**Hand-over after the visit to the beach hire company**

They clean beaches for seaside towns and hire machines out to town crews. Tractors are too heavy and too wide for the smaller beaches. They want a tracked beach cleaning robot: a low, battery-powered carrier on rubber tracks, driven by radio, that tows a sand sifter. Volume is 60 a year.

**Work**
- 2,500 m² an hour in straight passes, leaving the sand even.
- Pick up bottles, cans and other pieces of 20 mm and more, lying on top or buried up to 50 mm. Allow 2,000 N of drag from the sand at full depth.
- Carry 30 kg or 30 litres of litter, and drop it on a sheet on the sand without anyone touching it.
- 3 hours on a charge. Their depots have 48 V chargers of up to 40 A; a full charge may take 10 hours.

**Site**
- Access ramps slope 15 degrees. The machine must climb them with a full load.
- The beach rises by up to 100 mm within a machine's length. Cleaning must carry on over that.
- Stones 120 mm high must pass between the tracks on firm ground.
- Salt air, rain, wet sand, and up to 35 °C.

**Transport**
- Their covered trailers take 3.3 m length, 1.5 m width, 1.2 m height and 800 kg. It must fit with the sifter in any position.

**People**
- One operator, walking nearby. A stop button on the machine, or loss of the radio, must stop everything and hold it on the ramp.
- One person must be able to take the sifter off and put it back on the beach without tools, because the carrier has other work in winter.
- Their own workshop changes whatever the sand wears out, with hand tools.

The designer's answer:

**Lifting litter out of moving sand**

I start with the sifter, because it sets the pull, the battery and the size. A trailer 1.5 m wide allows a housing of about 1.3 m, which leaves 1,226 mm for the digging lip. At 2.46 km/h that covers 1.226 × 2,460 = 3,016 m² an hour, enough to allow some overlap between passes.

A conveyor of cross bars would carry litter up steadily. At the pitch and length I need, its loop has over 70 bars, with a hinge at both ends of each, all running in salt sand. A shaking screen needs 35 fixed bars and ten joints, and those joints can twist in bonded rubber with no sliding faces. I take the screen.

The bars are 6 mm spring wire with 9.5 mm gaps. Every fourth stands 5.5 mm higher as a cleat. Three combs and two ribs leave clear spans of about 300 mm. With 680 N at mid-span, taken as fixed at the ends, a bar sees 680 × 300 / 8 / 21.2 = 1,200 MPa, so it must be hard-drawn wire. Welding would soften it; the bars are bedded in adhesive. The thin ribs hardly hold a bar fixed, though: merely supported there, an end span sees 0.2 × 680 × 300 / 21.2 = 1,920 MPa and stays bent. More ribs must shorten the spans; I have yet to settle how many.

Two eccentrics of 13 mm throw shake the screen at 300 rpm. Leaning hangers turn this into a stroke of about 50 mm, up and back: 0.025 × 31.4² = 25 m/s² along the path. The lip therefore rises and falls too. At full depth it moves between about 57 and 102 mm below the surface, so a cleaned depth of 50 mm needs a lip that reaches 100.

The 1,100 W motor gives 3.5 × 10 × 0.86 = 30 Nm at the shaft, 72 at its peak. I estimate 29 Nm rms and 59 at most. One Nm to spare shows nothing on an estimate: the current must be measured at full depth, and a larger motor fitted if it runs above its rating. The eccentrics are drawn on to ground cones, so reversing torque finds no play; their keys only time them.

An actuator turns a cross tube whose arms lower the front hangers. I estimate 6.2 kN on this 6.8 kN actuator at full depth, which is too thin a margin for a guess; if the first machine measures more, it needs a stronger one. Its nut is preloaded and its eyes turn on clamped sleeves, because the load reverses five times a second.

The hopper's section of about 0.03 m² over 1.29 m holds 38 litres. Its floor swings down 93 degrees, so the ramp falls at 56. The litter's 30 kg, 65 mm from the pivot, ask 19 Nm; the 2.5 kN actuator has a lever of 48.5 mm there and gives 121. A switch allows tipping only with the sifter raised, when the tipped hopper still clears the sand by about 90 mm or more.

**Carrying the sifter without spilling it**

A single hinge at the carrier would be simplest. Raising the lip by 250 mm, about 700 mm behind that hinge, tilts the sifter 21 degrees. The hopper's 37 degree ramp then drops to 16 and litter can run forward. Two pairs of equal links, 400 mm long, keep it level.

Sifter and litter weigh about 253 kg, or 2.48 kN. At the top of the lift the actuator moves 1 mm for 2.83 of height, so it needs 7.0 of its 10 kN. Its upper pin sits in a slot with 58 mm of travel, which lets rising ground push the sifter up 115 mm. The shake lifts with an estimated 1,600 N against the 2,100 N that hold the sifter on its pin, so the pin should stay seated.

For coupling, the lift bracket rises under a 25 mm bar on the sifter, and a 25 mm rod locks it. Flared guides accept 25 mm of sideways error. The rod has a hand grip and a spring clip, and two plugs carry power and signals.

**Pull, and room for the drives**

Digging asks an estimated 3,090 N in all. Each 1.6 kW motor gives 10 × 20 × 0.83 ≈ 165 Nm through a worm reducer. At the track's 87 mm cord radius, both pull 3,790 N. On the ramp, 743 kg ask 743 × 9.81 × sin 15° = 1,890 N, leaving 1,900 for rolling.

Motors in line with the sprockets would be more efficient, but each is 335 mm long. Two take 670 of the 850 mm between the tracks before any gearbox, and cut into the battery room. With worm reducers the motors lie lengthwise beside the hull.

Track tension must stay out of the reducer. I take 3.7 kN at the sprocket, 63 mm outside a pair of 6207 bearings 95 mm apart. The outer one carries 3.7 × 158 / 95 = 6.2 kN against a rating of 25.5. The housing bolts to a 20 mm plate whose one bored hole centres both it and the reducer.

Each track runs on four road wheels in two bogies, two end wheels, an idler and a top roller. Idlers and rear wheels get a second web in each dish. The idler is set by a screw, with no recoil spring: simpler, but a trapped stone loads the track directly. Idler fork and drive shaft must be calculated for that before release.

**Power and stopping**

Two 25.6 V, 280 Ah batteries in series hold 14.3 kWh. At 49 kg each they stand low and far forward, to balance the raised sifter. At 40 A they fill in seven hours.

The stop button cuts the control board's supply. Two relays in series also hold the main contactor; the receiver's own contact holds one, and a pulse from the processor the other. Without supply the motor brakes close. The two 20 mm hitch cables hang in loops for the lift's travel, and the carrier's electronics sit in a closed box under the sealed deck.

**Making sixty a year**

Sixty machines don't repay press tools or castings. Nearly everything is S235 sheet and tube, laser cut, folded, sawn, welded and painted; pivot holes are finished in line after welding. Lip, skids and sprockets are 450 HB wear plate, and the lip's carrier and rib are S355. Shafts and pins are C45. Reducers, motors, actuators, tracks, bearings and batteries are bought.

The hull is welded first, then takes lift, track frames, drives, tracks, batteries and deck. The sifter is built separately: depth gear, screen with its shaker, hopper, roof. For service, six screws free the lip, three each skid, and with the skids off, the bar mat comes out downward after ten more. The deck has ten screws, and the beam below it unbolts so that the batteries lift out.

**Check against the brief**

- Area: 3,016 m² an hour in straight passes at rated speed, against 2,500. Track slip and overlap may take 17% between them; to be tested.
- Even surface: to be tested. The rake is 1,320 mm wide and covers both tracks, but hangs 18 above the ground they run on. If their prints stay, it must be set lower.
- Litter of 20 mm: missed in deep cuts, and for pieces under 30 mm at the hopper's front edge; otherwise to be tested. The screen's gaps are 9.5 mm, the guard's holes 12 and the gap behind the hopper about 13, but the one at the hopper's front edge is 30. In deep cuts litter climbs only as following sand pushes it, and round bottles and cans can roll back; they want a shallow pass, which misses those at 50 mm. Higher cleats, sized by test, must hold them yet let other litter climb over, and a rubber strip on the screen's tail must close the 30 mm gap. That gap changes with every stroke, so the strip's length and stiffness are still to be worked out.
- Buried 50 mm: met by the lip on level sand, at least about 57 over the whole stroke.
- Drag of 2,000 N: the drives give 3,790 N against the estimated 3,090 for digging in all. Those 3,090 are half the weight of a 620 kg machine, so grip in dry sand is to be tested.
- Load: met, 30 kg and 38 litres. Above that, small pieces can spill through a 30 mm gap at the hopper's front edge. The radio tips it out untouched; whether everything slides off at 56 degrees is to be tested.
- Running time: 14.3 / 3.9 = 3.7 hours at the estimated full-depth power; to be tested. Charging: 7 hours at 40 A. At 30 A it takes 9.3 hours without the slower end of the charge, so the limit of 10 is to be tested there. Depots will use 40 A; a fuse should carry only 80% of its rating for hours, and one of 40 A would allow only 32. The charge fuse is therefore 40 / 0.8 = 50 A, and the socket and its cable of 2 × 6 mm² are rated no less.
- Ramp: pull met. Stability is estimated good to 20 degrees; brake hold is to be tested.
- Rises of 100 mm: the slot allows 115; how the rake rides up soft sand is to be tested. Stones of 120 mm: met with the sifter raised, 136 under the drive plates and 157 under the hull. At work the rake hangs only 18 above the ground and would catch them.
- Trailer: met at 2,937 × 1,361 × 1,053 mm, the worst over the lift's travel, against 3,300 × 1,500 × 1,200. Mass is budgeted at 620 kg; adding up the pieces gives nearer 713. Both are under 800, to be weighed.
- Heat: reducer oil is estimated 40 K over the air, so 75 °C on a 35 °C day; the controller cuts back from 85. To be tested. How hot the controller itself gets in its closed box needs a sum too.
- Salt and wet: to be tested. The hitch plugs are only IP54 and mustn't be hosed, yet salt has to be washed off, so they need hose-proof covers.
- Stop on button or radio loss: provided by the two relays; to be tested.
- Sifter off without tools: provided with two boards of 1,000 × 200 × 30 mm that come with each machine; to be tested. On bare firm ground the lift has only 5 mm left once the hooks are clear of the bar, and in soft sand the skids sink further. The boards are laid out lengthwise before it backs over them, and carry skids and rake. They leave 5 + 30 = 35 mm, and spread the empty sifter's weight to 2,190 / 0.4 = 5,500 N/m². Wear parts with hand tools: met for the lip, the skids, the bar mat and the rake, all screwed on, for the sprockets, on one end bolt each, and for the tracks, which the idler's screw slackens. Worn wheel bearings and pivot bushes would need a press, so spare wheels and rollers come with bearings fitted, and each machine with an M12 draw bolt and sleeves for the bushes. I estimate 6 kN to press one in, which the bolt gives at 0.2 × 6,000 × 0.012 = 14 Nm.

The welds of the bracket tube, and of the hull sides at the link anchors and rear cross tube, may run near their fatigue limit. I'll put strain gauges there on the first machine. A crack could drop the raised sifter, so the tube must be thicker and the hull sides doubled there, by sizes still to be worked out.

**Lost cans and a sifter that could drop**

The thicker tube, the doubled hull sides, the higher cleats, the strip, the extra ribs and the plug covers aren't in the model below yet, and they hold up its release, as does the calculation of idler fork and drive shaft. The boards, the spare wheels and the draw bolt must be ready by delivery.

design.py (build123d, millimetres) builds the pieces and their assembly, and ends with product, the parts list, where each made piece names the folder of its shop programs. Its other words: bodies: what moves as one, the first standing still; joins: how the copies of a body hold; joints: a tree, each at 0 in the pose drawn; loops: pins that close a linkage; couples: gears, screws, belts and cables; rolls: how it runs on the floor; cables: drawn only; order: each copy with the way it comes from, and how far; show: about six seconds of the product at work; along: threaded on before the wire is fixed; digs: goes into the ground; yearly: how many are made in a year; spec: the ratings, loads, sizes and flows of such a product; drives: what moves each axis; tools: tool points with their payload. Part 1 of 5:

FILE: design.py
"""Tracked beach cleaning robot: a low rubber-tracked carrier that tows a shaking sand sifter.

x runs to the robot's right, y forward from the sifter's rear face, z up. Pairs of numbers are (y, z).
"""

import functools
import math

from build123d import *


# ---------------------------------------------------------------- sizes: running gear
TRACK_X, TRACK_WIDTH, BELT, TREAD = 540, 230, 16, 24
TRACK_LINKS, SPROCKET_TEETH = 42, 7
LUG_HEIGHT, LUG_WIDTH = 18, 44  # drive lugs inside the track
WHEEL_R, WHEEL_HALF, WHEEL_GAP, DISH_T, DISH_CORNER = 80, 62, 52, 3, 8
WHEEL_WEB_X, WHEEL_WEB_T, WHEEL_VENT = 43, 2, (0, 68, 3)  # the second web in the dishes of idlers and rear wheels
HUB_D, HUB_HALF, BEARING_SEAT, HUB_WAIST = 60, 59, 37, (52, 42)
WHEEL_BEARING, WHEEL_SEAL = (20, 47, 14), (28, 47, 7)  # 6204 and its lip seal
AXLE_D, AXLE_HOLE, AXLE_LENGTH = 20, 20.5, 190
AXLE_Z = TREAD + BELT + WHEEL_R
REAR_WHEEL, FRONT_WHEEL, IDLER, SPROCKET = (1490, AXLE_Z), (2585, AXLE_Z), (1375, 265), (2665, 265)
ROLLER_R = 40
ROLLER = (2030, SPROCKET[1] + WHEEL_R - ROLLER_R)
BEAM_HALF, BEAM_T, BEAM_TOP, BEAM_EDGE, BEAM_WEB = 72, 5, 235, 160, (1500, 2540)
BEAM_INSIDE = BEAM_HALF - BEAM_T
BEAM_JIG_HOLE, BEAM_SLOT, LASHING_SLOT = (1447, 192, 6), (2443, 172, 200), (2082, 2051, 188, 212)  # (y, z, d), (y, z, z), (y, y, z, z)
BOGIE_Y, BOGIE_Z, BOGIE_BASE, BOGIE_T, BOGIE_ROCK = (1822, 2252), 203, 215, 8, 3
FORK_T, FORK_BACK, ABUTMENT_T = 10, 1475, 10
TENSION_TRAVEL = (-15, 40)  # back to take up a worn track, forward to fit a new one
TENSION_ROD = 150
RAM, RAM_LENGTH, RAM_NUT_T, GUIDE, GUIDE_Y, GUIDE_LENGTH, ABUTMENT_Y = 40, 160, 12, 50, 1520, 150, 1740
RAM_Z = BEAM_TOP + GUIDE / 2
PIVOT_LENGTH, BUSH_LENGTH, BUSH_WALL, BUSH_PRESS = 16, 15, 2, 0.045  # slow joints turn on a shoulder screw, in a bush of fit s7
PLAY = (PIVOT_LENGTH - BUSH_LENGTH) / 2  # on each side of a bush
LONG_PIVOT, THRUST_WASHER = 20, (16.2, 25, 2)  # a long weldment is located by two washers at its right end, and floats at its left
END_FLOAT = (LONG_PIVOT - BUSH_LENGTH) / 2  # on each side of the left bush
SEAT_PRESS, SEAT_SLIP = 0.02, 0.02  # a seat is so much under a ring that is pressed in, or over one that slides in
CLINCH_HOLE = 8.7  # for the M6 clinch nuts behind thin sheet

# ---------------------------------------------------------------- sizes: track drive
REDUCER_X, REDUCER_HALF, WORM_OFFSET, REDUCER_NECK, DRIVE_RATIO = 312, 56, 75, 115, 20
REDUCER_PILOT, REDUCER_CIRCLE, REDUCER_BORE = 95, 115, 28  # output face of a size 75 worm reducer
MOTOR_SQUARE, MOTOR_BOLTS, MOTOR_LENGTH, BRAKE_LENGTH, MOTOR_RPM = 110, 90, 230, 70, 1500
COWL, COWL_SPAN, FAN_SPAN, TERMINAL_BOX, TERMINAL_SPAN = 112, (215, 335), (306, 326), (84, 30), (130, 200)  # spans run back from the motor's flange
OIL_SENSOR, SENSOR_THREAD, SENSOR_LENGTH = (-86, -15), 10, 20  # in the reducer's rear wall, under the oil's level
DRIVE_PLATE_T, DRIVE_FLANGE_T, BEARING_FLOAT = 20, 12, 0.2  # the track's pull bends the plate: 600 Nm, 80 MPa
DRIVE_BEARING, DRIVE_SEAL = (35, 72, 17), (35, 52, 7)  # 6207 and its lip seal
HOUSING_X, HOUSING_LENGTH, HOUSING_DEPTH = REDUCER_X + REDUCER_HALF + 5, 126, 112
DRIVE_JOURNAL, DRIVE_COLLAR = DRIVE_BEARING[0] + 0.01, (HOUSING_X + BEARING_FLOAT + DRIVE_BEARING[2], HOUSING_X + HOUSING_DEPTH - DRIVE_BEARING[2])
SHAFT_START, SPROCKET_T, SPROCKET_SEAT, SPROCKET_HUB_D, SPROCKET_HUB_HALF = 266, 20, 30, 50, 38
KEY_W, KEY_H, KEY_DEPTH, KEY_PROUD, LONG_KEY = 8, 7, 4, 3.3, 70  # DIN 6885 A
DRIVE_KEYS = ((REDUCER_X + 4, LONG_KEY, REDUCER_BORE), (TRACK_X, LONG_KEY, SPROCKET_SEAT))  # x, length, shaft
END_WASHER_T, END_BOLT, END_GAP = 5, 10, 0.5  # a shaft ends so far inside the hub that its end bolt clamps

# ---------------------------------------------------------------- sizes: hull and deck
HULL_HALF, HULL_T, HULL_REAR, HULL_FRONT, HULL_FLOOR, HULL_TOP = 250, 3, 1340, 2725, 157, 654
HULL_INSIDE = HULL_HALF - HULL_T
HULL_KEEL = [(HULL_REAR, HULL_FLOOR), (2620, HULL_FLOOR), (HULL_FRONT, 255), (HULL_FRONT, 629.5)]
HULL_BROW = (2660, HULL_TOP, 375)  # its top edge follows the deck's nose
SEAL_BULB, SEAL_GRIP, SEAL_LEG = 5.5, 10, 3  # the deck squeezes the bulb to 4, by 27%
CROSS_TUBE, CROSS_Y, CROSS_Z = 60, (1600, 2475), 192
PAD_T, END_PLATE_T, PAD_SIZE, PAD_BOLTS = 12, 10, (132, 64), (100, 34)
CROSS_HALF = TRACK_X - BEAM_HALF - PAD_T - END_PLATE_T
BULKHEAD_Y, TRAY_T, TRAY_END = 1800, 4, 2680
TRAY_Z = CROSS_Z + CROSS_TUBE / 2 + TRAY_T
RAIL_X, RAIL_Z, RAIL, RAIL_Y = 400, 598, (40, 60), (1210, 2520)
OUTRIGGER_Y, DECK_BEAM_Y, RAIL_BOLT_Y = (1230, 1505), 2437, 1376
BEAM_TAB_T, BEAM_TAB_BOLTS, RAIL_SLEEVE = 8, (-40, 40), (11, 16)
DECK_Z, DECK_T, DECK_REAR, DECK_PAD, SCREW_PAIR = 660, 2, 1235, (15, 30, 80), 21
DECK_PADS = ((332, OUTRIGGER_Y[1], (-1, 1)), (205, DECK_BEAM_Y, (-1, 1)), (RAIL_X, 1780, (0,)))  # x, y, holes used
DECK_SCREWS = [(s * x, y + k * SCREW_PAIR) for s in (1, -1) for x, y, used in DECK_PADS for k in used]
SKIRT = [(500, DECK_Z), (585, 597), (650, 597), (650, 577)]  # (x, z)
SKIRT_ENDS = (2560, 2490, 2440)
RIM_SCREWS = [(s * 632, y) for s in (1, -1) for y in (1915, 2080)]  # (x, y)
NOSE_Y, NOSE_R, NOSE_ANGLE, NOSE_HALF = 2590, 390, 50, (490, 205)
STOP_BUTTON = (197, 1900)  # (x, y)
CHARGE_SOCKET = (-195, 450)  # (x, z)
GUSSET_EYE = (340, 520)  # (x, z)
MOTOR_GLAND, SENSOR_GLAND, SIFTER_GLAND, SWITCH_GLAND = (1990, 330), (1950, 330), (1888, 256), (1745, 300)
ANTENNA = (2050, 520)  # one on each side, outside the steel
CORD, CORD_GROOVE = 1.5, (1.9, 1.15)  # the O-ring under each gland and antenna, squeezed 23%
SIDE_GLANDS = ((MOTOR_GLAND, 25), (SENSOR_GLAND, 12), (SIFTER_GLAND, 32), (SWITCH_GLAND, 12))
BULKHEAD_GLANDS = {"lift": (95, 262), "switch": (-117, SWITCH_GLAND[1])}  # (x, z)

# ---------------------------------------------------------------- sizes: lift and hitch
LINK_LENGTH, LINK_DROOP, LINK_T, LINK_R, LINK_NOTCH = 400, 13, 15, 27, (42, 60)
LIFT = (-60, 250)  # from working height; 18 down the sifter stands on the ground, and 55 down the hook is clear of its bar
LINK_ROOTS = ((1660, 305), (1660, 475))
LINK_REACH = (-LINK_LENGTH * math.cos(math.radians(LINK_DROOP)), -LINK_LENGTH * math.sin(math.radians(LINK_DROOP)))
LINK_TIPS = [(y + LINK_REACH[0], z + LINK_REACH[1]) for y, z in LINK_ROOTS]
BRACKET_T = 20
BRACKET_INSIDE = HULL_INSIDE - BRACKET_T
LINK_X = BRACKET_INSIDE - PLAY - LINK_T / 2
BRACKET_TUBE, BRACKET_TUBE_D, LIFT_BASE, LIFT_PIN, LIFT_LUG_T = (1205, 340), 60.3, (1750, 262), 16, 10
LIFT_TIP, FLOAT_SLOT = (LINK_TIPS[1][0], LINK_TIPS[1][1] + 45), 58
HOOK_BAR, LOCK_ROD, HITCH_D, HITCH_HOLE, DOCK_T = (1150, 420), (1150, 290), 25, 25.6, 8
DOCK_X = HULL_INSIDE + 1 + DOCK_T / 2
DOCK_OUTSIDE, HANDLE_T = DOCK_X + DOCK_T / 2, 6
HOOK_STUB, HOOK_WELD = 10, 5  # the hook bar stands so far out of each dock plate, for a fillet of that leg
DOCK_FRONT, DOCK_BOTTOM, DOCK_FLARE, DOCK_GUIDE_T = 1180, 244, (28, 65), 15
DOCK_TOP = 525  # each dock plate runs back over the shelf, and like its rib is welded through to the riser so high
GRIP_AT, GRIP_SPAN, GRIP_REACH, GRIP_D, GRIP_BEND = (1126, 355), 110, 50, 10, 20
LOCK_CLIP_X = DOCK_OUTSIDE + 2.7
RAISED_SWITCH, SWITCH_GAP, SWITCH_LENGTH = (1580, 364), 2.5, 50  # the lower link covers it for the last 20 of the lift
SWITCH_FACE = LINK_X + LINK_T / 2 + SWITCH_GAP

# ---------------------------------------------------------------- sizes: sifter housing
SIFTER_HALF, WALL_T, PANEL_T, FLANGE = 655, 3, 2, 28
SIFTER_INSIDE = SIFTER_HALF - WALL_T
SIFTER_FRONT, SIFTER_BOTTOM, SHELF_Z, STEP_Y, LEDGE_Z, NOSE_BOTTOM = 1035, 24, 450, 925, 595, 280
ROOF_REAR, ROOF_FRONT, PANEL_FOLD, PANEL_FOOT, PANEL_TOP = (318, 661), (905, 620), (0, 82), (18, SIFTER_BOTTOM), 228
SIDE_RIM = [ROOF_FRONT, ROOF_REAR, (25, 487), (0, 440), PANEL_FOLD]
SIDE_HOLES, ACCESS_D = ((770, 309), (567, 273), (279, 105)), 28
JIG_HOLES = ((20, 321), (20, 120), (18, 86), (32, 36), (641, 375), (641, 620))
SEAM_Y, SEAM_Z, ENGRAVED = 549, (254, 332), (0.2, 0.3)  # a fine line in each side plate; its width and depth
SIDE_SCREW, SLOPE_SCREWS = (28, 437), range(25, 330, 96)  # they close the holes for a rear cover
SLOPE = Plane((0, *SIDE_RIM[2]), x_dir=(1, 0, 0), z_dir=(0, SIDE_RIM[2][1] - ROOF_REAR[1], ROOF_REAR[0] - SIDE_RIM[2][0]))
FLANGE_X = SIFTER_HALF - 16
ROOF_T, ROOF_SPAN, ROOF_LIP_HALF, ROOF_SCREWS, TAB_X, TAB_T = 1.5, (60, 560), 620, (95, 322, 530), 606, 6
ROOF = Plane((0, *ROOF_REAR), x_dir=(1, 0, 0), z_dir=(0, ROOF_REAR[1] - ROOF_FRONT[1], ROOF_FRONT[0] - ROOF_REAR[0]))
GUARD_T, GUARD_HALF, GUARD_Z, GUARD_HOLE, GUARD_PITCH, GUARD_GRID, GUARD_SCREWS = 1.5, 648, (215, 425), 12, 16, (78, 12), (245, 325, 400)
GUARD_MIDDLE = 327
RAKE_T, RAKE_TEETH, RAKE_TIP, RAKE_ROOT, RAKE_BACK = 4, 24, -38, 0, 58
RAKE_SCREWS = [(x, 42) for x in range(-600, 601, 300)]  # (x, y)
UPPER_TUBE, UPPER_TUBE_D = (490, 575), 60.3
UPPER_TUBE_WALL = 4
TOWER_HALF, TOWER_Y, TOWER_TOP, TOWER_HEM, TOWER_R, COVER_T = 206, (STEP_Y, 1147), 803, 602, 28, 1.5
BASE_HALF, BASE_TOP, BASE_KNEE, BASE_Y = TOWER_HALF - COVER_T - 0.25, 640, 340, (STEP_Y + 4, TOWER_Y[1] - COVER_T - 1)
TOWER_SCREWS = ((985, 622), (1087, 622))  # far enough from the corners for the cover's ends to spring in on the base
SOCKET, PLUG_ANGLE, SOCKET_MOUTH, PLUG_LENGTH = (985, 732), 20, 50, 108
SOCKET_FLANGE, SOCKET_BOLTS, SOCKET_HOLE, PLUG_NOSE = (97, 80), (73, 60), 62, (63.4, 44)  # IEC 60309 angled socket and plug, 32 A, 7 poles
DRIVER_X, DRIVER_Y, DRIVER_BOLTS, SHELF_T = (-125, 0, 125), 1088, 92, 4

# ---------------------------------------------------------------- sizes: screen, depth and shaker
CHEEK_X, CHEEK_T, LINK_PLATE, BOSS_D, BOSS_LENGTH = 615, 5, 12, 26, 30
CHEEK_OUTSIDE, SIDE_BAR_X = CHEEK_X + CHEEK_T, CHEEK_X - LINK_PLATE
# The screen's ten joints twist in rubber. A bush's sizes: its bolt, its outside, its core's length and diameter, its rubber's length
HANGER_BUSH, ROD_BUSH = (12, 50, 36, 26, 32), (16, 60, 25, 36, 23)
RUBBER_BOLT, CORE_LENGTH, EYE_WALL = HANGER_BUSH[0], HANGER_BUSH[2], 7
HANGER_WIDTH, FRONT_HANGER_WIDTH, ROD_WIDTH, ROD_T, ROD_X, HANGER_LUG_T = 34, 28, 24, 15, 630, 15
HANGER_X, FRONT_HANGER_X = SIDE_BAR_X + CORE_LENGTH / 2, SIDE_BAR_X - CORE_LENGTH / 2
DOUBLER_T, DOUBLER_R = 10, 29
REAR_HANGER = ((495, 410), (342, 262))
FRONT_HANGER, ROD_PIN = ((843, 442), (675, 272)), (452, 270)  # both hangers lean about 45 degrees at every depth
LIP_TIP, NOSE_SLOPE, BED_R = (963, 175), 6, 6000  # lip and bed make one flat arch, so that the nose is no steep climb at depth
BAR_D, BAR_HOLE, BAR_GAP, BAR_COUNT, CLEAT_EVERY, CLEAT_RISE = 6, 6.3, 9.5, 35, 4, 5.5
COMB_T, COMB_RIM, COMB_BELLY, BAR_RIB_T, SHIM_T, TAIL_TUBE_D, MAT_TUBE_D, SKID_T = 8, 5, -61, 4, 2, 26.9, 42.4, 8
TOOTH_Z, TOOTH_BASE, TOOTH_TOP = 236, 44, 22
MAT_HALF = CHEEK_X - SHIM_T
COMB_SCREWS = ((431, 196), (592, 188), (627, 219), (748, 171), (747, 219))
CARRIER, LIP_RIB = (60, 8), (8, 35)
LIP_T, LIP_WIDTH, LIP_BEVEL, LIP_LAND = 6, 100, 25, 0.5
LIP_SCREWS = [(x, 34) for x in range(-550, 551, 220)]
WING_Y, WING_Z, WING_ANGLE, WING_LENGTH = 895, (66, 186), 40, 40
SKID_LINE, SKID_SCREWS = ((620, 135), (802, 80)), ((737, 101), (799, 88), (823, 127))
CHEEK_SLOT = ((752, 97), (784, 90), 5)  # its ends and its width
ROCK_SHAFT, ROCK_TUBE_D, ROCK_TUBE_HALF, ROCK_BOSS_X, LEVER_PIN = (624, 363), 48.3, 590, 622, (545, 505)
DEPTH_BASE, DEPTH_STROKE, DEPTH_EYE, DEPTH_BOLT_HOLE = (1090, 545), 108, 20, 12.5
STAY_X, STAY_T, SADDLE_T, SADDLE_BOLTS = 72, 8, 10, [(ROCK_SHAFT[0] + run, ROCK_SHAFT[1]) for run in (46, 78)]
SADDLE_BORE, STRAP_R, STRAP_EYE = ROCK_TUBE_D + 0.5, 42, 13
STRAP_BOLTS = [(SADDLE_BOLTS[0][0], ROCK_SHAFT[1] + rise) for rise in (-37, 37)]
SHAKER, SHAFT_D, THROW, SHAKER_RPM, SHAKER_RATIO, SHAKER_REDUCER_X = (930, 365), 25, 13, 3000, 10, -110
CRANK = (SHAKER[0], SHAKER[1] + THROW)
ROD_BEARING, ECCENTRIC_RIM, WEIGHT_X, WEIGHT_T, WEIGHT_HUB = (60, 85, 13), 10, 540, 12, 24  # 61912
BIG_EYE_R, ROD_SHOULDER, ROD_COVER_T, ROD_COVER_CIRCLE = 56, 80, 3, 98
RUBBER_SEAT, ROD_BUSH_SEAT = HANGER_BUSH[1] - SEAT_PRESS, ROD_BUSH[1] - SEAT_PRESS
ROD_SEAT = ROD_BEARING[1] - SEAT_PRESS / 2  # the thin ring has a light fit, K6
ROD_HOLES = [(-80, 0), (-430, 0)]  # they hold the rod down while its eyes are bored
ROD_FACE, ECCENTRIC_LENGTH = ROD_X + ROD_T / 2, ECCENTRIC_RIM + ROD_BEARING[2]
TAPER, TAPER_GAP = 1 / 30, 1.5  # the shaft's ends are cones of 1:30 that stop so far inside the eccentrics
ECCENTRIC_X, SHAKER_HALF = ROD_FACE - ECCENTRIC_LENGTH, ROD_FACE - TAPER_GAP
TAPER_START = ECCENTRIC_X - 1
PILLOW_HEIGHT, PILLOW_BOLTS, PILLOW_FOOT, PILLOW_RING, PILLOW_SET = 36.5, 105, 38, (-14.3, 19.8), 14.8  # UCP205
PILLOW_SLOT, PILLOW_FOOT_T, THICK_WASHER, STAND_T = (19, 13), 15, (10.5, 25, 4), 6  # DIN 7349 washers bridge the cast slots
WALL_FLANGE, STAND_FLANGE, FLANGE_TAPER = 22, 38, (200, 500)  # the front wall's bottom flange widens toward the bearing stands
STAND_Z, STAND_WEB_T = (NOSE_BOTTOM + 2 * WALL_T, SHELF_Z - WALL_T), 2
PILLOW_X = ECCENTRIC_X - TAPER_GAP - PILLOW_RING[1]
SHORT_KEY, ECCENTRIC_KEY_X = 18, ECCENTRIC_X + 10.5
SHAKER_KEYS = [(SHAKER_REDUCER_X, LONG_KEY)] + [(s * x, SHORT_KEY) for s in (1, -1) for x in (WEIGHT_X, ECCENTRIC_KEY_X)]  # x, length
TORQUE_BOLTS, SHAKER_CASE_HALF, SHAKER_SPIGOT = ((30, -30), (30, 30)), 43.5, (70, 46)  # output face of a size 50 worm reducer
SHAKER_MOTOR = (50, 96, 270)  # its offset from the shaft, its diameter and its top

# ---------------------------------------------------------------- sizes: hopper and actuators
HOPPER_PIVOT, HOPPER_TIP, HOPPER_TOP_PIN = (105, 90), 93, (410, 570)
HOPPER_PIN, HOPPER_T, HOPPER_HALF, HOPPER_REAR, HOPPER_FOLD = (166, 102), 1.5, 646, (28, 36), (152, 36)
RAMP_ANGLE, RAMP_LENGTH, HOPPER_BEAM, BEAM_RUN, LUG_FORK, LOAD_Y = 37, 215, 40, 173, 31, 170  # tipped, the ramp falls 56 degrees
DRAIN, DRAIN_PITCH, DRAINS = (90, 6), 25, 50  # sand runs out through these slots
EYE_WIDTH, FORK_GAP, LUG_T, PIN_D, PIN_PLAY, PIN_SLACK = 40, 41, 8, 12, 0.7, 0.2
SMALL_ACTUATOR, LIFT_ACTUATOR = (430, 200, 360, 22), (470, 150, 385, 30)  # closed length, stroke, case, rod

# ---------------------------------------------------------------- sizes: electrics
BATTERY, BATTERY_X, BATTERY_Y, POST_Y, POST_HEIGHT, FENCE = (240, 522, 270), 121, 2391, 225, 14, (4, 30, 440)
BATTERY_PLAY, CLAMP_BAR, FOAM_WIDTH, FOAM, FOAM_SQUEEZED = 2, (44, 12), 20, 10, 7
CLAMP_POSTS, CLAMP_Z = (BATTERY_Y - 278, BATTERY_Y + 278), TRAY_Z + BATTERY[2] + FOAM_SQUEEZED
BOX, BOX_Y, BOX_WALL, BOX_FEET, LID_SCREWS = (400, 260, 130), 1950, 4, (330, 220), (376, 236)
MOUNT_Z, MOUNT_T = TRAY_Z + 6, 6
CONTROLLER_AT, CONTACTOR_AT, FUSE_AT = (-70, 45), (70, 50), (135, 40)
BOARD_AT, RECEIVER_AT, LIFT_DRIVER_AT, BUS_AT = ((x, SIFTER_GLAND[0] - BOX_Y) for x in (-85, -5, 72, 142))
CONTROLLER_BOLTS, CONTACTOR_BOLTS, FUSE_BOLTS, RECEIVER_BOLTS, BUS_BOLTS = (150, 90), 76, 100, 60, 76
STUDS = {"minus": (-115, 80), "plus": (-25, 80), "left motor": (-115, 40), "right motor": (-25, 40), "contactor out": (55, 50),
         "contactor in": (85, 50),
         "fuse out": (135, 10), "fuse in": (135, 70), "bus live": (142, -45), "bus plus": (142, -62), "bus minus": (142, -79)}
BOARD, BOARD_HOLES, STANDOFF = (120, 90, 1.6), (112, 82), 12
BOARD_PLUGS = {"controller": (-32, 38), "contactor": (-10, 38), "supply": (12, 38), "stop": (33, 38), "switch": (-32, -38), "receiver": (-2, -38),
               "lift driver": (30, -38), "sifter": (-53, 0)}
PLATE_TOP = MOUNT_Z + MOUNT_T
BOARD_TOP, UNIT_TOP, STUD_TOP = MOUNT_Z + STANDOFF + BOARD[2], PLATE_TOP + 45, PLATE_TOP + 53
STOP_ENTRY, ANTENNA_ENTRY = (1862, 342), (ANTENNA[0], 348)
CHARGE_ENTRY = (170, 272)  # (x, z)
MOTOR_CABLE, BUTTON_BACK, STOP_PLUG = 17, 45, 35

X, Y, Z = Vector(1, 0, 0), Vector(0, 1, 0), Vector(0, 0, 1)
ON_BASE = (Align.CENTER, Align.CENTER, Align.MIN)
SIDES = (("right", 1), ("left", -1))


# ---------------------------------------------------------------- sketches and places
def corners_of(width, depth):
    """The four corners of a centred rectangle."""
    return [(i * width / 2, j * depth / 2) for i in (-1, 1) for j in (-1, 1)]


def turned_about(point, centre, degrees):
    return tuple(Vector(*centre) + (Vector(*point) - Vector(*centre)).rotate(Axis.Z, degrees))[:2]


def rounded(before, corner, after):
    """The start, middle and end of a corner's rounding."""
    here = Vector(*corner[:2])
    if len(corner) == 2:
        return here, here, here
    a, b = ((Vector(*other[:2]) - here).normalized() for other in (before, after))
    half = math.radians(a.get_angle(b)) / 2
    reach, rise = corner[2] / math.tan(half), corner[2] / math.sin(half) - corner[2]
    return here + a * reach, here + (a + b).normalized() * rise, here + b * reach


def pierced(plane, edges, holes):
    """The sketch inside these edges, less holes (u, v, diameter)."""
    with BuildSketch(plane) as sketch:
        add(Face(Wire(edges)))
        for d in {hole[2] for hole in holes}:
            with Locations(*[hole[:2] for hole in holes if hole[2] == d]):
                Circle(d / 2, mode=Mode.SUBTRACT)
    return sketch.sketch


def outline(plane, corners, holes=()):
    """A flat outline: corners are (u, v) or (u, v, radius), holes are (u, v, diameter)."""
    if sum(a[0] * b[1] - b[0] * a[1] for a, b in zip(corners, corners[1:] + corners[:1])) < 0:
        corners = corners[::-1]
    turns = [rounded(*three) for three in zip(corners[-1:] + corners[:-1], corners, corners[1:] + corners[:1])]
    edges = []
    for (start, middle, end), following in zip(turns, turns[1:] + turns[:1]):
        edges += [Edge.make_three_point_arc(start, middle, end)] if start != end else []
        edges += [Edge.make_line(end, following[0])] if end != following[0] else []
    return pierced(plane, edges, holes)


def rectangle(plane, u0, u1, v0, v1, radius=0, holes=()):
    rounding = (radius,) if radius else ()
    return outline(plane, [(u, v, *rounding) for u, v in ((u0, v0), (u1, v0), (u1, v1), (u0, v1))], holes)


def discs(plane, circles):
    """Circles (u, v, diameter), to be cut as holes."""
    with BuildSketch(plane) as sketch:
        for u, v, d in circles:
            with Locations((u, v)):
                Circle(d / 2)
    return sketch.sketch


def lever(plane, circles, holes=()):
    """The outline that is taut round circles (u, v, radius), which are given anticlockwise."""
    centres, radii = [Vector(*c[:2]) for c in circles], [c[2] for c in circles]
    normals = []
    for a, b, ra, rb in zip(centres, centres[1:] + centres[:1], radii, radii[1:] + radii[:1]):
        normals.append((b - a).normalized().rotate(Axis.Z, -math.degrees(math.acos((ra - rb) / (b - a).length))))
    edges = []
    for k, (centre, radius, normal) in enumerate(zip(centres, radii, normals)):
        after = (k + 1) % len(circles)
        edges.append(Edge.make_tangent_arc(centre + normals[k - 1] * radius, Z.cross(normals[k - 1]), centre + normal * radius))
        edges.append(Edge.make_line(centre + normal * radius, centres[after] + normal * radii[after]))
    return pierced(plane, edges, holes)


def shifted(before, corner, after, first, second):
    """Where a corner goes if its two edges move to their left by first and second."""
    a, b, c = (Vector(*p[:2]) for p in (before, corner, after))
    m, n = Z.cross((b - a).normalized()), Z.cross((c - b).normalized())
    return tuple(b + Vector(first * n.Y - second * m.Y, second * m.X - first * n.X) / m.cross(n).Z)[:2]


def bent(plane, line, t, radius):
    """The section of a bent sheet: line is one face, the metal lies on its left; a corner may give its own inside radius."""
    points = [Vector(*p[:2]) for p in line]
    ends = [tuple(p + Z.cross(way.normalized()) * t)[:2] for p, way in ((points[0], points[1] - points[0]), (points[-1], points[-1] - points[-2]))]
    near, far = [], []
    for k, corner in enumerate(line[1:-1], 1):
        r = corner[2] if len(corner) == 3 else radius
        outer = (points[k] - points[k - 1]).cross(points[k + 1] - points[k]).Z > 0
        near.append((*corner[:2], r + t if outer else r))
        far.append((*shifted(line[k - 1], corner, line[k + 1], t, t), r if outer else r + t))
    return outline(plane, [line[0], *near, line[-1], ends[1], *far[::-1], ends[0]])


def flange(start, end, outward, t, width):
    """The section of a square flange, radius t, at the start of a sheet's edge; it folds toward the edge crossed with outward."""
    return bent(Plane(start, x_dir=outward, z_dir=end - start), [(-2, 0), (2 * t, 0), (2 * t, width)], t, t)


def half_section(corners):
    """Half the section of a round piece: corners are (radius, z) or (radius, z, chamfer)."""
    points = []
    for before, corner, after in zip(corners[-1:] + corners[:-1], corners, corners[1:] + corners[:1]):
        here = Vector(*corner[:2])
        points += [tuple(here + (Vector(*other[:2]) - here).normalized() * corner[2])[:2]
                   for other in (before, after)] if len(corner) == 3 else [corner]
    return outline(Plane.XZ, points)


def tube_section(width, height, wall):
    with BuildSketch() as sketch:
        RectangleRounded(width, height, 2 * wall)
        RectangleRounded(width - 2 * wall, height - 2 * wall, wall, mode=Mode.SUBTRACT)
    return sketch.sketch


def keyway(plane, bore, at=(0, 0)):
    """A hub's keyway, pointing along the plane's second axis."""
    return rectangle(plane, at[0] - KEY_W / 2, at[0] + KEY_W / 2, at[1], at[1] + bore / 2 + KEY_PROUD)


def pointing(origin, way, across=None):
    """The place whose z axis points along way, and whose x axis lies along across."""
    way = Vector(way)
    return Plane(origin, x_dir=across or (Y if abs(way.X) > 0.9 else X), z_dir=way).location


def across(x, point, side=1):
    """The place at x and (y, z) whose z axis points to that side, and whose y axis points up."""
    return pointing((x, *point), X * side, Y * side)


def on_bed(run, above=0):
    """A place on the screen: run is measured back from the lip's heel, above from the top of the bars."""
    centre = turned_about((LIP_TIP[0] - LIP_WIDTH, LIP_TIP[1] - BED_R), LIP_TIP, -NOSE_SLOPE)
    return turned_about((centre[0], centre[1] + BED_R + above), centre, math.degrees(run / BED_R) - NOSE_SLOPE)


def on_taper(x):
    """The radius of the shaker shaft's cone."""
    return (SHAFT_D - TAPER * (x - TAPER_START)) / 2


def on_ramp(run, above=0):
    """A place on the hopper's ramp, measured from its fold."""
    return tuple(RAMP.from_local_coords((run, above)))[1:]


# Every fourth bar is raised as a cleat, behind which litter stays. All gaps are BAR_GAP, from the lip's heel to the tail tube.
BAR_PITCH = BAR_D + BAR_GAP
CLEAT_RUN = math.sqrt(BAR_PITCH ** 2 - CLEAT_RISE ** 2)  # from a cleat to each of its neighbours
CLEAT_PITCH = (CLEAT_EVERY - 2) * BAR_PITCH + 2 * CLEAT_RUN
BAR_GROUP = [(k * BAR_PITCH, 0) for k in range(CLEAT_EVERY - 1)] + [(CLEAT_PITCH - CLEAT_RUN, CLEAT_RISE)]
BAR_RUNS = [(BAR_GAP + BAR_D / 2 + k * CLEAT_PITCH + run, rise) for k in range(BAR_COUNT) for run, rise in BAR_GROUP][:BAR_COUNT]
BARS = [on_bed(run, rise - BAR_D / 2) for run, rise in BAR_RUNS]
CLEATS = [run for run, rise in BAR_RUNS if rise]
MAT_FRONT, MAT_REAR = 2, BAR_RUNS[-1][0] + BAR_GAP
TAIL_TUBE = on_bed(BAR_RUNS[-1][0] + 25, -9.5)
MAT_TUBE_RUNS = (160, 345)  # they carry the middle comb and the ribs
MAT_TUBES = [on_bed(run, -33) for run in MAT_TUBE_RUNS]
LIP = Plane((0, *on_bed(0, -LIP_T)), x_dir=X, z_dir=Z.rotate(Axis.X, -NOSE_SLOPE))
ROD_COVER_SCREWS = [turned_about((ROD_COVER_CIRCLE / 2, 0), (0, 0), angle) for angle in range(45, 360, 90)]
RAMP = Plane((0, *HOPPER_FOLD), x_dir=Y.rotate(Axis.X, RAMP_ANGLE), z_dir=X)
REDUCER_BOLTS = [turned_about((REDUCER_CIRCLE / 2, 0), (0, 0), angle) for angle in range(45, 360, 90)]
REDUCER_KEEPERS = [(0, s * REDUCER_CIRCLE / 2) for _, s in SIDES]  # these two hold the reducer by itself, and their heads clock the bearing housing


# ---------------------------------------------------------------- stock sections
def box_tube(width, height, wall, length):
    with BuildPart() as tube:
        extrude(tube_section(width, height, wall), length / 2, both=True)
    return tube.part


def round_stock(d, length, wall=None):
    with BuildPart() as stock:
        Cylinder(d / 2, length)
        if wall:
            Cylinder(d / 2 - wall, length, mode=Mode.SUBTRACT)
    return stock.part


def ring(bore, outside, length, edge=0):
    breaks = (edge,) if edge else ()
    with BuildPart() as part:
        revolve(half_section([(r, z, *breaks) for r, z in ((bore / 2, 0), (outside / 2, 0), (outside / 2, length), (bore / 2, length))]), Axis.Z)
    return part.part


# ---------------------------------------------------------------- hull and deck
def make_hull_side():
    glands = [(*at, size + 0.5) for at, size in (*SIDE_GLANDS, (RAISED_SWITCH, 12), (ANTENNA, 12))]
    with BuildPart() as side:
        holes = glands + [(*root, 18) for root in LINK_ROOTS] + [(DECK_BEAM_Y + y, RAIL_Z, 9) for y in BEAM_TAB_BOLTS]
        extrude(outline(Plane.YZ, [*HULL_KEEL, HULL_BROW, (HULL_REAR, HULL_TOP, 10)], holes), HULL_T / 2, both=True)
        with BuildSketch(Plane.YZ):
            with Locations(*[(y, CROSS_Z) for y in CROSS_Y]):
                RectangleRounded(CROSS_TUBE + 0.4, CROSS_TUBE + 0.4, 6)
        extrude(amount=HULL_T, both=True, mode=Mode.SUBTRACT)
    return side.part


def make_hull_floor():
    with BuildPart() as floor:
        extrude(bent(Plane.YZ, HULL_KEEL, HULL_T, HULL_T), HULL_INSIDE, both=True)
        x, z = CHARGE_SOCKET
        extrude(discs(Plane.XZ.offset(-HULL_FRONT), [(x, z, 22), (x, z - 28, 4.5), (x, z + 28, 4.5)]), 5, both=True, mode=Mode.SUBTRACT)
        with BuildSketch(Plane.XY.offset(HULL_FLOOR)):  # the lower links dip into these notches
            with Locations(*[(s * HULL_INSIDE, HULL_REAR) for _, s in SIDES]):
                RectangleRounded(2 * LINK_NOTCH[0], 2 * LINK_NOTCH[1], 8)
        extrude(amount=HULL_T, mode=Mode.SUBTRACT)
        window = rectangle(Plane.XY.offset(HULL_FLOOR), -170, 170, HULL_REAR + 70, LINK_ROOTS[0][0], 30)
        extrude(window, HULL_T, mode=Mode.SUBTRACT)  # sand and water leave the lift's bay here
    return floor.part


def make_bulkhead():
    with BuildPart() as wall:
        cable_ways = [(*at, 12.5) for at in BULKHEAD_GLANDS.values()]
        extrude(rectangle(Plane.XZ, -HULL_INSIDE, HULL_INSIDE, HULL_FLOOR + HULL_T, HULL_TOP, holes=cable_ways), HULL_T, dir=Y)
    return wall.part


def make_battery_tray():
    holes = [(x, BOX_Y + y, CLINCH_HOLE) for x, y in corners_of(*BOX_FEET)]
    with BuildPart() as tray:
        extrude(rectangle(Plane.XY, -HULL_INSIDE, HULL_INSIDE, BULKHEAD_Y + HULL_T, TRAY_END, holes=holes), TRAY_T, dir=-Z)
        with BuildSketch():  # windows, to save weight; the spine between them takes the lift's thrust
            with Locations((0, BATTERY_Y)), GridLocations(2 * BATTERY_X, 250, 2, 2):
                RectangleRounded(170, 190, 25)
            with Locations((0, BOX_Y)), GridLocations(180, 0, 2, 1):
                RectangleRounded(100, 190, 25)
        extrude(amount=-TRAY_T, mode=Mode.SUBTRACT)
    return tray.part


def make_battery_fence():
    with BuildPart() as fence:
        extrude(rectangle(Plane.XZ, -FENCE[2] / 2, FENCE[2] / 2, 0, FENCE[1], 3), FENCE[0] / 2, both=True)
    return fence.part


def make_cross_tube():
    return box_tube(CROSS_TUBE, CROSS_TUBE, 3, 2 * CROSS_HALF)


def bolting_plate(t, hole, vent=()):
    length, height = PAD_SIZE
    holes = [(y, z, hole) for y, z in corners_of(*PAD_BOLTS)] + list(vent)
    with BuildPart() as plate:
        extrude(rectangle(Plane.YZ, -length / 2, length / 2, -height / 2, height / 2, 6, holes), t / 2, both=True)
    return plate.part


def make_end_plate():
    return bolting_plate(END_PLATE_T, 11, [(0, 0, 20)])


def make_beam_pad():
    return bolting_plate(PAD_T, 10)


def make_drive_plate():  # one bored hole centres both the reducer and the bearing housing
    tube = (CROSS_Y[1] - SPROCKET[0], CROSS_Z - SPROCKET[1])
    holes = [(0, 0, REDUCER_PILOT + SEAT_SLIP)] + [(*at, 9) for at in REDUCER_BOLTS + REDUCER_KEEPERS]
    with BuildPart() as plate:
        extrude(lever(Plane.XY, [(*tube, 56), (0, 0, 76)], holes), DRIVE_PLATE_T / 2, both=True)
        with BuildSketch(), Locations(tube):
            RectangleRounded(CROSS_TUBE + 0.4, CROSS_TUBE + 0.4, 6)
        extrude(amount=DRIVE_PLATE_T, both=True, mode=Mode.SUBTRACT)
    return plate.part


def make_deck_rail():
    with BuildPart() as rail:
        extrude(tube_section(*RAIL, 2), RAIL_Y[1] - RAIL_Y[0])
        extrude(discs(Plane.YZ, [(0, RAIL_BOLT_Y - RAIL_Y[0], RAIL_SLEEVE[1])]), RAIL[0], both=True, mode=Mode.SUBTRACT)
    return rail.part


def make_rail_sleeve():  # it keeps the bolt from crushing the rail
    bore, d = RAIL_SLEEVE
    return round_stock(d, RAIL[0], (d - bore) / 2)


def make_deck_beam():  # it is bolted, so that the batteries lift out
    return box_tube(*RAIL, 2, 2 * (HULL_INSIDE - BEAM_TAB_T))


def make_beam_tab():
    with BuildPart() as tab:
        extrude(rectangle(Plane.YZ, -55, 55, -34, 30, 5, [(y, 0, 8) for y in BEAM_TAB_BOLTS]), BEAM_TAB_T / 2, both=True)
    return tab.part


def make_outrigger():
    return box_tube(*RAIL, 2, RAIL_X - RAIL[0] / 2 - HULL_HALF)


def make_gusset():
    top = RAIL_Z - RAIL[1] / 2
    with BuildPart() as gusset:
        corners = [(HULL_HALF, top), (RAIL_X - 22, top), (RAIL_X - 22, 470, 20), (HULL_HALF + 50, 405, 20), (HULL_HALF, 405)]
        extrude(outline(Plane.XZ, corners, [(*GUSSET_EYE, 44)]), 2, both=True)
    return gusset.part


def make_deck_pad():
    with BuildPart() as pad:
        Box(*DECK_PAD)
        holes = discs(Plane.XZ, [(0, k * SCREW_PAIR, 6) for k in (-1, 0, 1)])
        extrude(holes, DECK_PAD[1] / 2, dir=Y, mode=Mode.SUBTRACT)
    return pad.part


def deck_nose():
    """The rolled nose, which tapers in plan."""
    centre = (NOSE_Y, DECK_Z - NOSE_R)
    with BuildLine(Plane.YZ.offset(-NOSE_HALF[0])) as arc:
        CenterArc(centre, NOSE_R, 90, -NOSE_ANGLE)
    skin = Face.extrude(arc.edge(), X * 2 * NOSE_HALF[0])
    root, tip = Vector(NOSE_HALF[0], NOSE_Y, DECK_Z), Vector(NOSE_HALF[1], *turned_about((NOSE_Y, DECK_Z), centre, -NOSE_ANGLE))
    edge = Plane(root, x_dir=tip - root, z_dir=(tip - root).cross(Z.rotate(Axis.X, -NOSE_ANGLE / 2)))
    beyond = Solid.make_box(900, 900, 900, edge.shift_origin(root - edge.x_dir * 200 - edge.y_dir * 450))
    skin = skin.cut(beyond, beyond.mirror(Plane.YZ)).faces()[0]
    return Solid.thicken(skin, -DECK_T if skin.normal_at().Z > 0 else DECK_T)


def make_deck():
    (shoulder, _), (foot, foot_z), (rim, _), _ = SKIRT
    slope = Vector(foot - shoulder, 0, foot_z - DECK_Z)
    with BuildPart() as deck:
        section = SKIRT[::-1] + [(-x, z) for x, z in SKIRT]
        extrude(bent(Plane.XZ.offset(-DECK_REAR), section, DECK_T, DECK_T), SKIRT_ENDS[0] - DECK_REAR, dir=Y)
        extrude(rectangle(Plane.XY.offset(DECK_Z), -NOSE_HALF[0], NOSE_HALF[0], SKIRT_ENDS[0], NOSE_Y), DECK_T, dir=-Z)
        add(deck_nose())
        for _, s in SIDES:  # the skirts' front ends slant back
            skirt = Plane((s * shoulder, 0, DECK_Z), x_dir=(s * slope.X, 0, slope.Z), z_dir=(-s * slope.Z, 0, slope.X))
            trim = [(6, SKIRT_ENDS[0]), (slope.length - 6, SKIRT_ENDS[1]), (slope.length + 20, SKIRT_ENDS[1]),
                    (slope.length + 20, NOSE_Y), (6, NOSE_Y)]
            extrude(outline(skirt, [(u, s * v) for u, v in trim]), 20, both=True, mode=Mode.SUBTRACT)
            trim = [(foot + 6, SKIRT_ENDS[1]), (rim - 10, SKIRT_ENDS[2]), (rim + 5, SKIRT_ENDS[2]), (rim + 5, NOSE_Y), (foot + 6, NOSE_Y)]
            extrude(outline(Plane.XY.offset(foot_z), [(s * x, y) for x, y in trim]), 30, both=True, mode=Mode.SUBTRACT)
        top = Plane.XY.offset(DECK_Z)
        notch = [(400, DECK_REAR - 5), (400, 1300, 40), (0, 1420, 600), (-400, 1300, 40), (-400, DECK_REAR - 5)]
        extrude(outline(top, notch), 5, both=True, mode=Mode.SUBTRACT)
        extrude(discs(top, [(*at, 7) for at in DECK_SCREWS] + [(*STOP_BUTTON, 22.5)]), 5, both=True, mode=Mode.SUBTRACT)
        extrude(discs(Plane.XY.offset(foot_z), [(*at, 7) for at in RIM_SCREWS]), 5, both=True, mode=Mode.SUBTRACT)
    return deck.part


def make_clamp_post():
    with BuildPart() as post:
        Cylinder(8, CLAMP_Z - TRAY_Z, align=ON_BASE)
        extrude(discs(Plane.XY.offset(CLAMP_Z - TRAY_Z), [(0, 0, 8)]), -20, mode=Mode.SUBTRACT)
    return post.part


def make_battery_clamp():
    (width, t), (rear, front) = CLAMP_BAR, CLAMP_POSTS
    with BuildPart() as bar:
        extrude(rectangle(Plane.XY, -width / 2, width / 2, rear - 16, front + 16, 8, [(0, y, 9) for y in CLAMP_POSTS]), t)
    return bar.part

# ---------------------------------------------------------------- running gear
def make_track_beam():
    fold = BEAM_TOP - 2 * BEAM_T
    rear, front = BEAM_WEB
    leg = [(1405, BEAM_TOP + 2, 8), (1462, BEAM_TOP + 2, 8), (1480, fold - 5), (rear, fold - 5), (rear, fold), (front, fold), (front, fold - 5),
           (2562, fold - 5, 8),
           (2634, 90, 26), (2568, 90, 22), (2520, BEAM_EDGE, 20), (1555, BEAM_EDGE, 20), (1512, 90, 24), (1455, 90, 24), (1405, 160, 40)]
    holes = [(*REAR_WHEEL, AXLE_HOLE), (*FRONT_WHEEL, AXLE_HOLE)] + [(y, BOGIE_Z, 12.5) for y in BOGIE_Y] + [BEAM_JIG_HOLE]
    (slot_y, *slot_z), (stem, tip, low, high), wide = BEAM_SLOT, LASHING_SLOT, 6
    hook = [(stem, low, 2), (stem, high, 6), (tip, high, 2), (tip, high - wide, 2), (stem - wide, high - wide, 2), (stem - wide, low, 2)]
    with BuildPart() as beam:
        web = [(BEAM_HALF, fold - 2), (BEAM_HALF, BEAM_TOP), (-BEAM_HALF, BEAM_TOP), (-BEAM_HALF, fold - 2)]
        extrude(bent(Plane.XZ.offset(-rear), web, BEAM_T, BEAM_T), front - rear, dir=Y)
        for _, s in SIDES:
            extrude(outline(Plane.YZ.offset(s * BEAM_INSIDE), leg, holes), BEAM_T, dir=X * s)
        for opening in (outline(Plane.YZ, hook), lever(Plane.YZ, [(slot_y, z, wide / 2) for z in slot_z])):
            extrude(opening, BEAM_HALF, both=True, mode=Mode.SUBTRACT)
        with BuildSketch(Plane.XY.offset(BEAM_TOP)):  # sand falls through these
            with Locations((0, 1885), (0, 2320)):
                SlotOverall(200, 64, rotation=90)
        extrude(amount=-BEAM_T, mode=Mode.SUBTRACT)
    return beam.part


def make_beam_rib():  # it keeps the channel square behind each pad
    top = BEAM_TOP - BEAM_T
    half = [(BEAM_INSIDE, BEAM_EDGE), (BEAM_INSIDE, top - 6), (BEAM_INSIDE - 6, top)]
    with BuildPart() as rib:
        extrude(outline(Plane.XZ, half + [(-x, z) for x, z in half[::-1]]), BEAM_T / 2, both=True)
    return rib.part


def make_bogie_bar():
    with BuildPart() as bar:
        hole = [(0, BEAM_INSIDE - 28), (6, BEAM_INSIDE - 25), (6, BEAM_INSIDE), (14, BEAM_INSIDE, 1)]
        revolve(half_section(hole + [(r, -z, *edge) for r, z, *edge in hole[::-1]]), Axis.Z)
    return bar.part


def make_bogie_plate():
    half, rise = BOGIE_BASE / 2, BOGIE_Z - AXLE_Z
    with BuildPart() as plate:
        holes = [(-half, 0, AXLE_HOLE), (half, 0, AXLE_HOLE), (0, rise, 20)]
        extrude(lever(Plane.YZ, [(-half, 0, 24), (half, 0, 24), (0, rise, 22)], holes), BOGIE_T / 2, both=True)
        extrude(discs(Plane.YZ, [(0, -66, 200)]), BOGIE_T, both=True, mode=Mode.SUBTRACT)
    return plate.part


def make_roller_bracket():
    with BuildPart() as bracket:
        top = ROLLER[1] + 24
        extrude(bent(Plane.XZ, [(-BEAM_HALF, top), (-BEAM_HALF, BEAM_TOP), (BEAM_HALF, BEAM_TOP), (BEAM_HALF, top)], BEAM_T, BEAM_T), 26, both=True)
        fillet(bracket.edges().filter_by(Axis.X).group_by(Axis.Z)[-1], 20)
        extrude(discs(Plane.YZ, [(0, ROLLER[1], AXLE_HOLE)]), BEAM_HALF, both=True, mode=Mode.SUBTRACT)
    return bracket.part


def make_idler_fork():
    half, tip = BEAM_INSIDE + FORK_T, IDLER[0] - 26
    with BuildPart() as fork:
        extrude(bent(Plane.XY.offset(IDLER[1]), [(half, tip), (half, FORK_BACK), (-half, FORK_BACK), (-half, tip)], FORK_T, 16), 25, both=True)
        fillet(fork.edges().filter_by(Axis.X).group_by(Axis.Y)[0], 20)
        extrude(discs(Plane.YZ, [(*IDLER, AXLE_HOLE)]), half, both=True, mode=Mode.SUBTRACT)
    return fork.part


def make_ram():
    return box_tube(RAM, RAM, 4, RAM_LENGTH)


def make_ram_guide():
    return box_tube(GUIDE, GUIDE, 4, GUIDE_LENGTH)


def make_ram_nut():
    with BuildPart() as nut:
        extrude(rectangle(Plane.XY, -17, 17, -17, 17, 5, [(0, 0, 16)]), RAM_NUT_T)
    return nut.part


def make_abutment():
    with BuildPart() as plate:
        extrude(outline(Plane.XZ, [(-40, 0), (40, 0), (22, GUIDE, 10), (-22, GUIDE, 10)], [(0, GUIDE / 2, 18)]), ABUTMENT_T, dir=Y)
    return plate.part


def bearing_bores(bore):
    """The inside of a wheel, from its lower end to its upper: two seats for a 6204 and its seal."""
    seat = (WHEEL_BEARING[1] - SEAT_PRESS) / 2
    return [(seat, -HUB_HALF, 0.8), (seat, -BEARING_SEAT), (bore / 2, -BEARING_SEAT), (bore / 2, BEARING_SEAT), (seat, BEARING_SEAT),
            (seat, HUB_HALF, 0.8)]


def make_wheel_hub():
    """Its seats are bored once both dishes are welded on."""
    r, gap, (waist, wide) = HUB_D / 2 - 0.1, WHEEL_GAP / 2, HUB_WAIST
    half = [(r, HUB_HALF, 1), (r, gap), (32, gap), (32, wide / 2), (waist / 2, wide / 2)]
    with BuildPart() as hub:
        revolve(half_section(bearing_bores(41) + half + [(radius, -z, *edge) for radius, z, *edge in half[::-1]]), Axis.Z)
    return hub.part


def make_wheel_dish():
    with BuildPart() as dish:
        revolve(bent(Plane.XZ, [(HUB_D / 2, 0), (WHEEL_R, 0), (WHEEL_R, WHEEL_HALF - WHEEL_GAP / 2)], DISH_T, DISH_CORNER), Axis.Z)
    return dish.part


def make_wheel_web():  # it is welded to hub and rim, and closes a dish to a box where the track pulls hardest
    with BuildPart() as web:
        extrude(discs(Plane.XY, [(0, 0, 2 * (WHEEL_R - DISH_T) - 0.4)]), WHEEL_WEB_T)
        extrude(discs(Plane.XY, [(0, 0, HUB_D), WHEEL_VENT]), WHEEL_WEB_T, mode=Mode.SUBTRACT)
    return web.part


def make_top_roller():
    gap, waist = WHEEL_GAP / 2, ROLLER_R - LUG_HEIGHT - 1
    with BuildPart() as roller:
        outside = [(ROLLER_R, HUB_HALF, 1), (ROLLER_R, gap), (waist, gap), (waist, -gap), (ROLLER_R, -gap), (ROLLER_R, -HUB_HALF, 1)]
        revolve(half_section(bearing_bores(30) + outside), Axis.Z)
    return roller.part


def make_inner_spacer():
    return ring(AXLE_HOLE, 27, 2 * BEARING_SEAT, 0.5)


def make_short_spacer():
    return ring(AXLE_HOLE, WHEEL_SEAL[0], BEAM_INSIDE - BEARING_SEAT - WHEEL_BEARING[2], 0.8)


def make_long_spacer():
    return ring(AXLE_HOLE, WHEEL_SEAL[0], BEAM_HALF + PLAY - BEARING_SEAT - WHEEL_BEARING[2], 0.8)


def track_stations(offset):
    """Planes on the track's inner face, one a link, from the top of the sprocket; z points outward."""
    centres = [Vector(0, *c) for c in (SPROCKET, IDLER, REAR_WHEEL, FRONT_WHEEL)]
    runs = [b - a for a, b in zip(centres, centres[1:] + centres[:1])]
    pitch = sum(run.length for run in runs) / (TRACK_LINKS - SPROCKET_TEETH)
    cord = pitch * SPROCKET_TEETH / math.tau
    stations, at = [], offset * pitch
    for start, run, after in zip(centres, runs, runs[1:] + runs[:1]):
        normal = run.normalized().cross(X)
        span = run.length + math.radians(run.get_angle(after)) * cord
        while at < span - 1e-6:
            way = normal.rotate(Axis.X, math.degrees(max(at - run.length, 0) / cord))
            stations.append(Plane(start + run.normalized() * min(at, run.length) + way * WHEEL_R, x_dir=X, z_dir=way))
            at += pitch
        at -= span
    return stations


def make_track():
    wheels = (REAR_WHEEL, FRONT_WHEEL, SPROCKET, IDLER)
    edge = TRACK_WIDTH / 2
    bars = []
    for _, s in SIDES:
        with BuildPart() as bar:
            rows = ((edge, 0, 20), (edge - 12, 0, TREAD), (50, 0, TREAD), (-6, 12, TREAD - 3))  # x, sweep, height
            loft([outline(Plane.YZ.offset(s * x), [(y - 18, BELT - 7), (y + 18, BELT - 7), (y + 8, BELT + h), (y - 8, BELT + h)])
                  for x, y, h in rows], ruled=True)
        bars += [station.location * bar.part for station in track_stations(0.5 + s / 4)]
    with BuildPart() as lug:
        extrude(outline(Plane.YZ, [(-15, 4), (15, 4), (8, -LUG_HEIGHT), (-8, -LUG_HEIGHT)]), LUG_WIDTH / 2, both=True)
    with BuildPart() as track:
        extrude(lever(Plane.YZ, [(*c, WHEEL_R + BELT) for c in wheels]), edge, both=True)
        extrude(lever(Plane.YZ, [(*c, WHEEL_R - 0.2) for c in wheels]), edge, both=True, mode=Mode.SUBTRACT)
        add(bars + [station.location * lug.part for station in track_stations(0)])
    return track.part


# ---------------------------------------------------------------- track drive
def make_sprocket():
    floor = WHEEL_R - LUG_HEIGHT - 2
    pocket = outline(Plane.XY, [(-19, WHEEL_R + 2), (-9, floor, 5), (9, floor, 5), (19, WHEEL_R + 2)])
    with BuildPart() as sprocket:
        with BuildSketch():
            Circle(WHEEL_R)
            Circle(SPROCKET_HUB_D / 2 + 0.15, mode=Mode.SUBTRACT)
            with PolarLocations(0, SPROCKET_TEETH):
                add(pocket, mode=Mode.SUBTRACT)
        extrude(amount=SPROCKET_T)
    return sprocket.part


def make_sprocket_hub():
    """It is bored and broached once both sprocket plates are welded on. Its key's flank bears 59 MPa at the rated torque, and 97 at the peak."""
    bore, r, half = SPROCKET_SEAT / 2, SPROCKET_HUB_D / 2, SPROCKET_HUB_HALF
    with BuildPart() as hub:
        revolve(half_section([(bore, -half, 0.5), (r + 2.5, -half, 1), (r + 2.5, -SPROCKET_T), (r, -SPROCKET_T), (r, half, 1),
                              (bore, half, 0.5)]), Axis.Z)
        extrude(keyway(Plane.XY, SPROCKET_SEAT), half, both=True, mode=Mode.SUBTRACT)
    return hub.part


def end_hole(end):
    """The corners of the tapped hole in a shaft's end, from its mouth to its point."""
    return [(END_BOLT / 2, end), (END_BOLT / 2, end - 27), (0, end - 29.5)]


def key_seat(z, length, shaft):
    """The floor of a key's seat, on the +y side of a shaft along z."""
    with BuildSketch(Plane((0, shaft / 2 - KEY_DEPTH, z), x_dir=Z, z_dir=Y)) as seat:
        SlotOverall(length, KEY_W)
    return seat.sketch


def make_drive_shaft():
    """Its z is the distance from the robot's middle."""
    journal, collar = DRIVE_JOURNAL / 2, DRIVE_COLLAR
    shoulder, end = TRACK_X - SPROCKET_HUB_HALF, TRACK_X + SPROCKET_HUB_HALF - END_GAP
    sleeve, seat = REDUCER_BORE / 2 - 0.01, SPROCKET_SEAT / 2 - 0.01
    with BuildPart() as shaft:
        revolve(half_section([(0, SHAFT_START), (sleeve, SHAFT_START, 1), (sleeve, HOUSING_X - 2), (journal, HOUSING_X - 2, 0.5),
                              (journal, collar[0]), (21, collar[0], 0.5), (21, collar[1], 0.5), (journal, collar[1]),
                              (journal, shoulder, 0.5), (seat, shoulder), (seat, end, 1), *end_hole(end)]), Axis.Z)
        for key in DRIVE_KEYS:
            extrude(key_seat(*key), KEY_H, dir=Y, mode=Mode.SUBTRACT)
    return shaft.part


def make_bearing_housing():
    """The load stands still on the outer rings, so their seat is H7, and the housing slides over them by hand."""
    face = REDUCER_X + REDUCER_HALF + DRIVE_PLATE_T - HOUSING_X
    seat, seal, lip = (DRIVE_BEARING[1] + SEAT_SLIP) / 2, DRIVE_SEAL[1] / 2, HOUSING_LENGTH - DRIVE_SEAL[2]
    pilot = (REDUCER_PILOT - SEAT_SLIP) / 2
    with BuildPart() as housing:
        revolve(half_section([(seat, 0, 1), (pilot, 0, 1), (pilot, face), (70, face, 1), (70, face + DRIVE_FLANGE_T, 1),
                              (43, face + DRIVE_FLANGE_T), (43, HOUSING_LENGTH, 2), (seal, HOUSING_LENGTH, 0.8), (seal, lip), (23, lip),
                              (23, HOUSING_DEPTH + 3), (32, HOUSING_DEPTH + 3), (32, HOUSING_DEPTH), (seat, HOUSING_DEPTH)]), Axis.Z)
        holes = [(*at, 9) for at in REDUCER_BOLTS] + [(*at, 14) for at in REDUCER_KEEPERS]
        extrude(discs(Plane.XY.offset(face), holes), DRIVE_FLANGE_T, mode=Mode.SUBTRACT)
    return housing.part


def make_end_washer():
    return ring(END_BOLT + 1, 40, END_WASHER_T)


# ---------------------------------------------------------------- lift and hitch
def make_link_anchor():
    with BuildPart() as anchor:
        holes = [(*root, 16) for root in LINK_ROOTS]
        extrude(lever(Plane.YZ, [(*root, 36) for root in LINK_ROOTS], holes), BRACKET_T / 2, both=True)
    return anchor.part


def make_lift_link():
    with BuildPart() as link:
        extrude(lever(Plane.YZ, [(0, 0, LINK_R), (*LINK_REACH, LINK_R)], [(0, 0, 24), (*LINK_REACH, 24)]), LINK_T / 2, both=True)
    return link.part


def make_link_tube():
    return round_stock(42.4, 2 * LINK_X - LINK_T, 3.2)


def make_bracket_plate():
    (y, low), (_, high) = LINK_TIPS
    slot, (hook_y, hook_z) = HITCH_HOLE / 2, HOOK_BAR
    corners = [(1116, 262, 15), (y - 25, low - 28, 20), (y + 28, low - 28, 24), (y + 28, high + 28, 24), (1186, hook_z + 24, 10),
               (hook_y + slot + 4, hook_z + 24),
               (hook_y + slot, hook_z + 14), (hook_y + slot, hook_z), (hook_y - slot, hook_z), (hook_y - slot, hook_z + 14),
               (hook_y - slot - 4, hook_z + 24), (1116, hook_z + 24, 8)]
    holes = [(*tip, 16) for tip in LINK_TIPS] + [(*LOCK_ROD, HITCH_HOLE), (*HOOK_BAR, HITCH_HOLE), (*BRACKET_TUBE, 20)]
    with BuildPart() as plate:
        extrude(outline(Plane.YZ, corners, holes), BRACKET_T / 2, both=True)
        windows = ([(1172, 255, 10), (1225, 232, 10), (y, 258, 20), (y, 310, 16), (1180, 296, 12)],
                   [(1131, 317, 10), (1166, 317, 10), (1166, 368, 15), (1131, 368, 15)],
                   [(1180, 382, 12), (1238, 382, 12), (1238, 412, 12), (1180, 427, 12)])  # to save weight
        for window in windows:
            extrude(outline(Plane.YZ, window), BRACKET_T, both=True, mode=Mode.SUBTRACT)
    return plate.part


def make_bracket_tube():
    return round_stock(BRACKET_TUBE_D, 2 * BRACKET_INSIDE, 4)


def tube_lug(centre, tube, pin, pin_d, t):
    """A lug that is threaded on a tube."""
    with BuildPart() as lug:
        holes = [(*centre, tube + 0.3), (*pin, pin_d)]
        extrude(lever(Plane.YZ, [(*centre, tube / 2 + 12), (*pin, pin_d / 2 + 14)], holes), t / 2, both=True)
    return lug.part
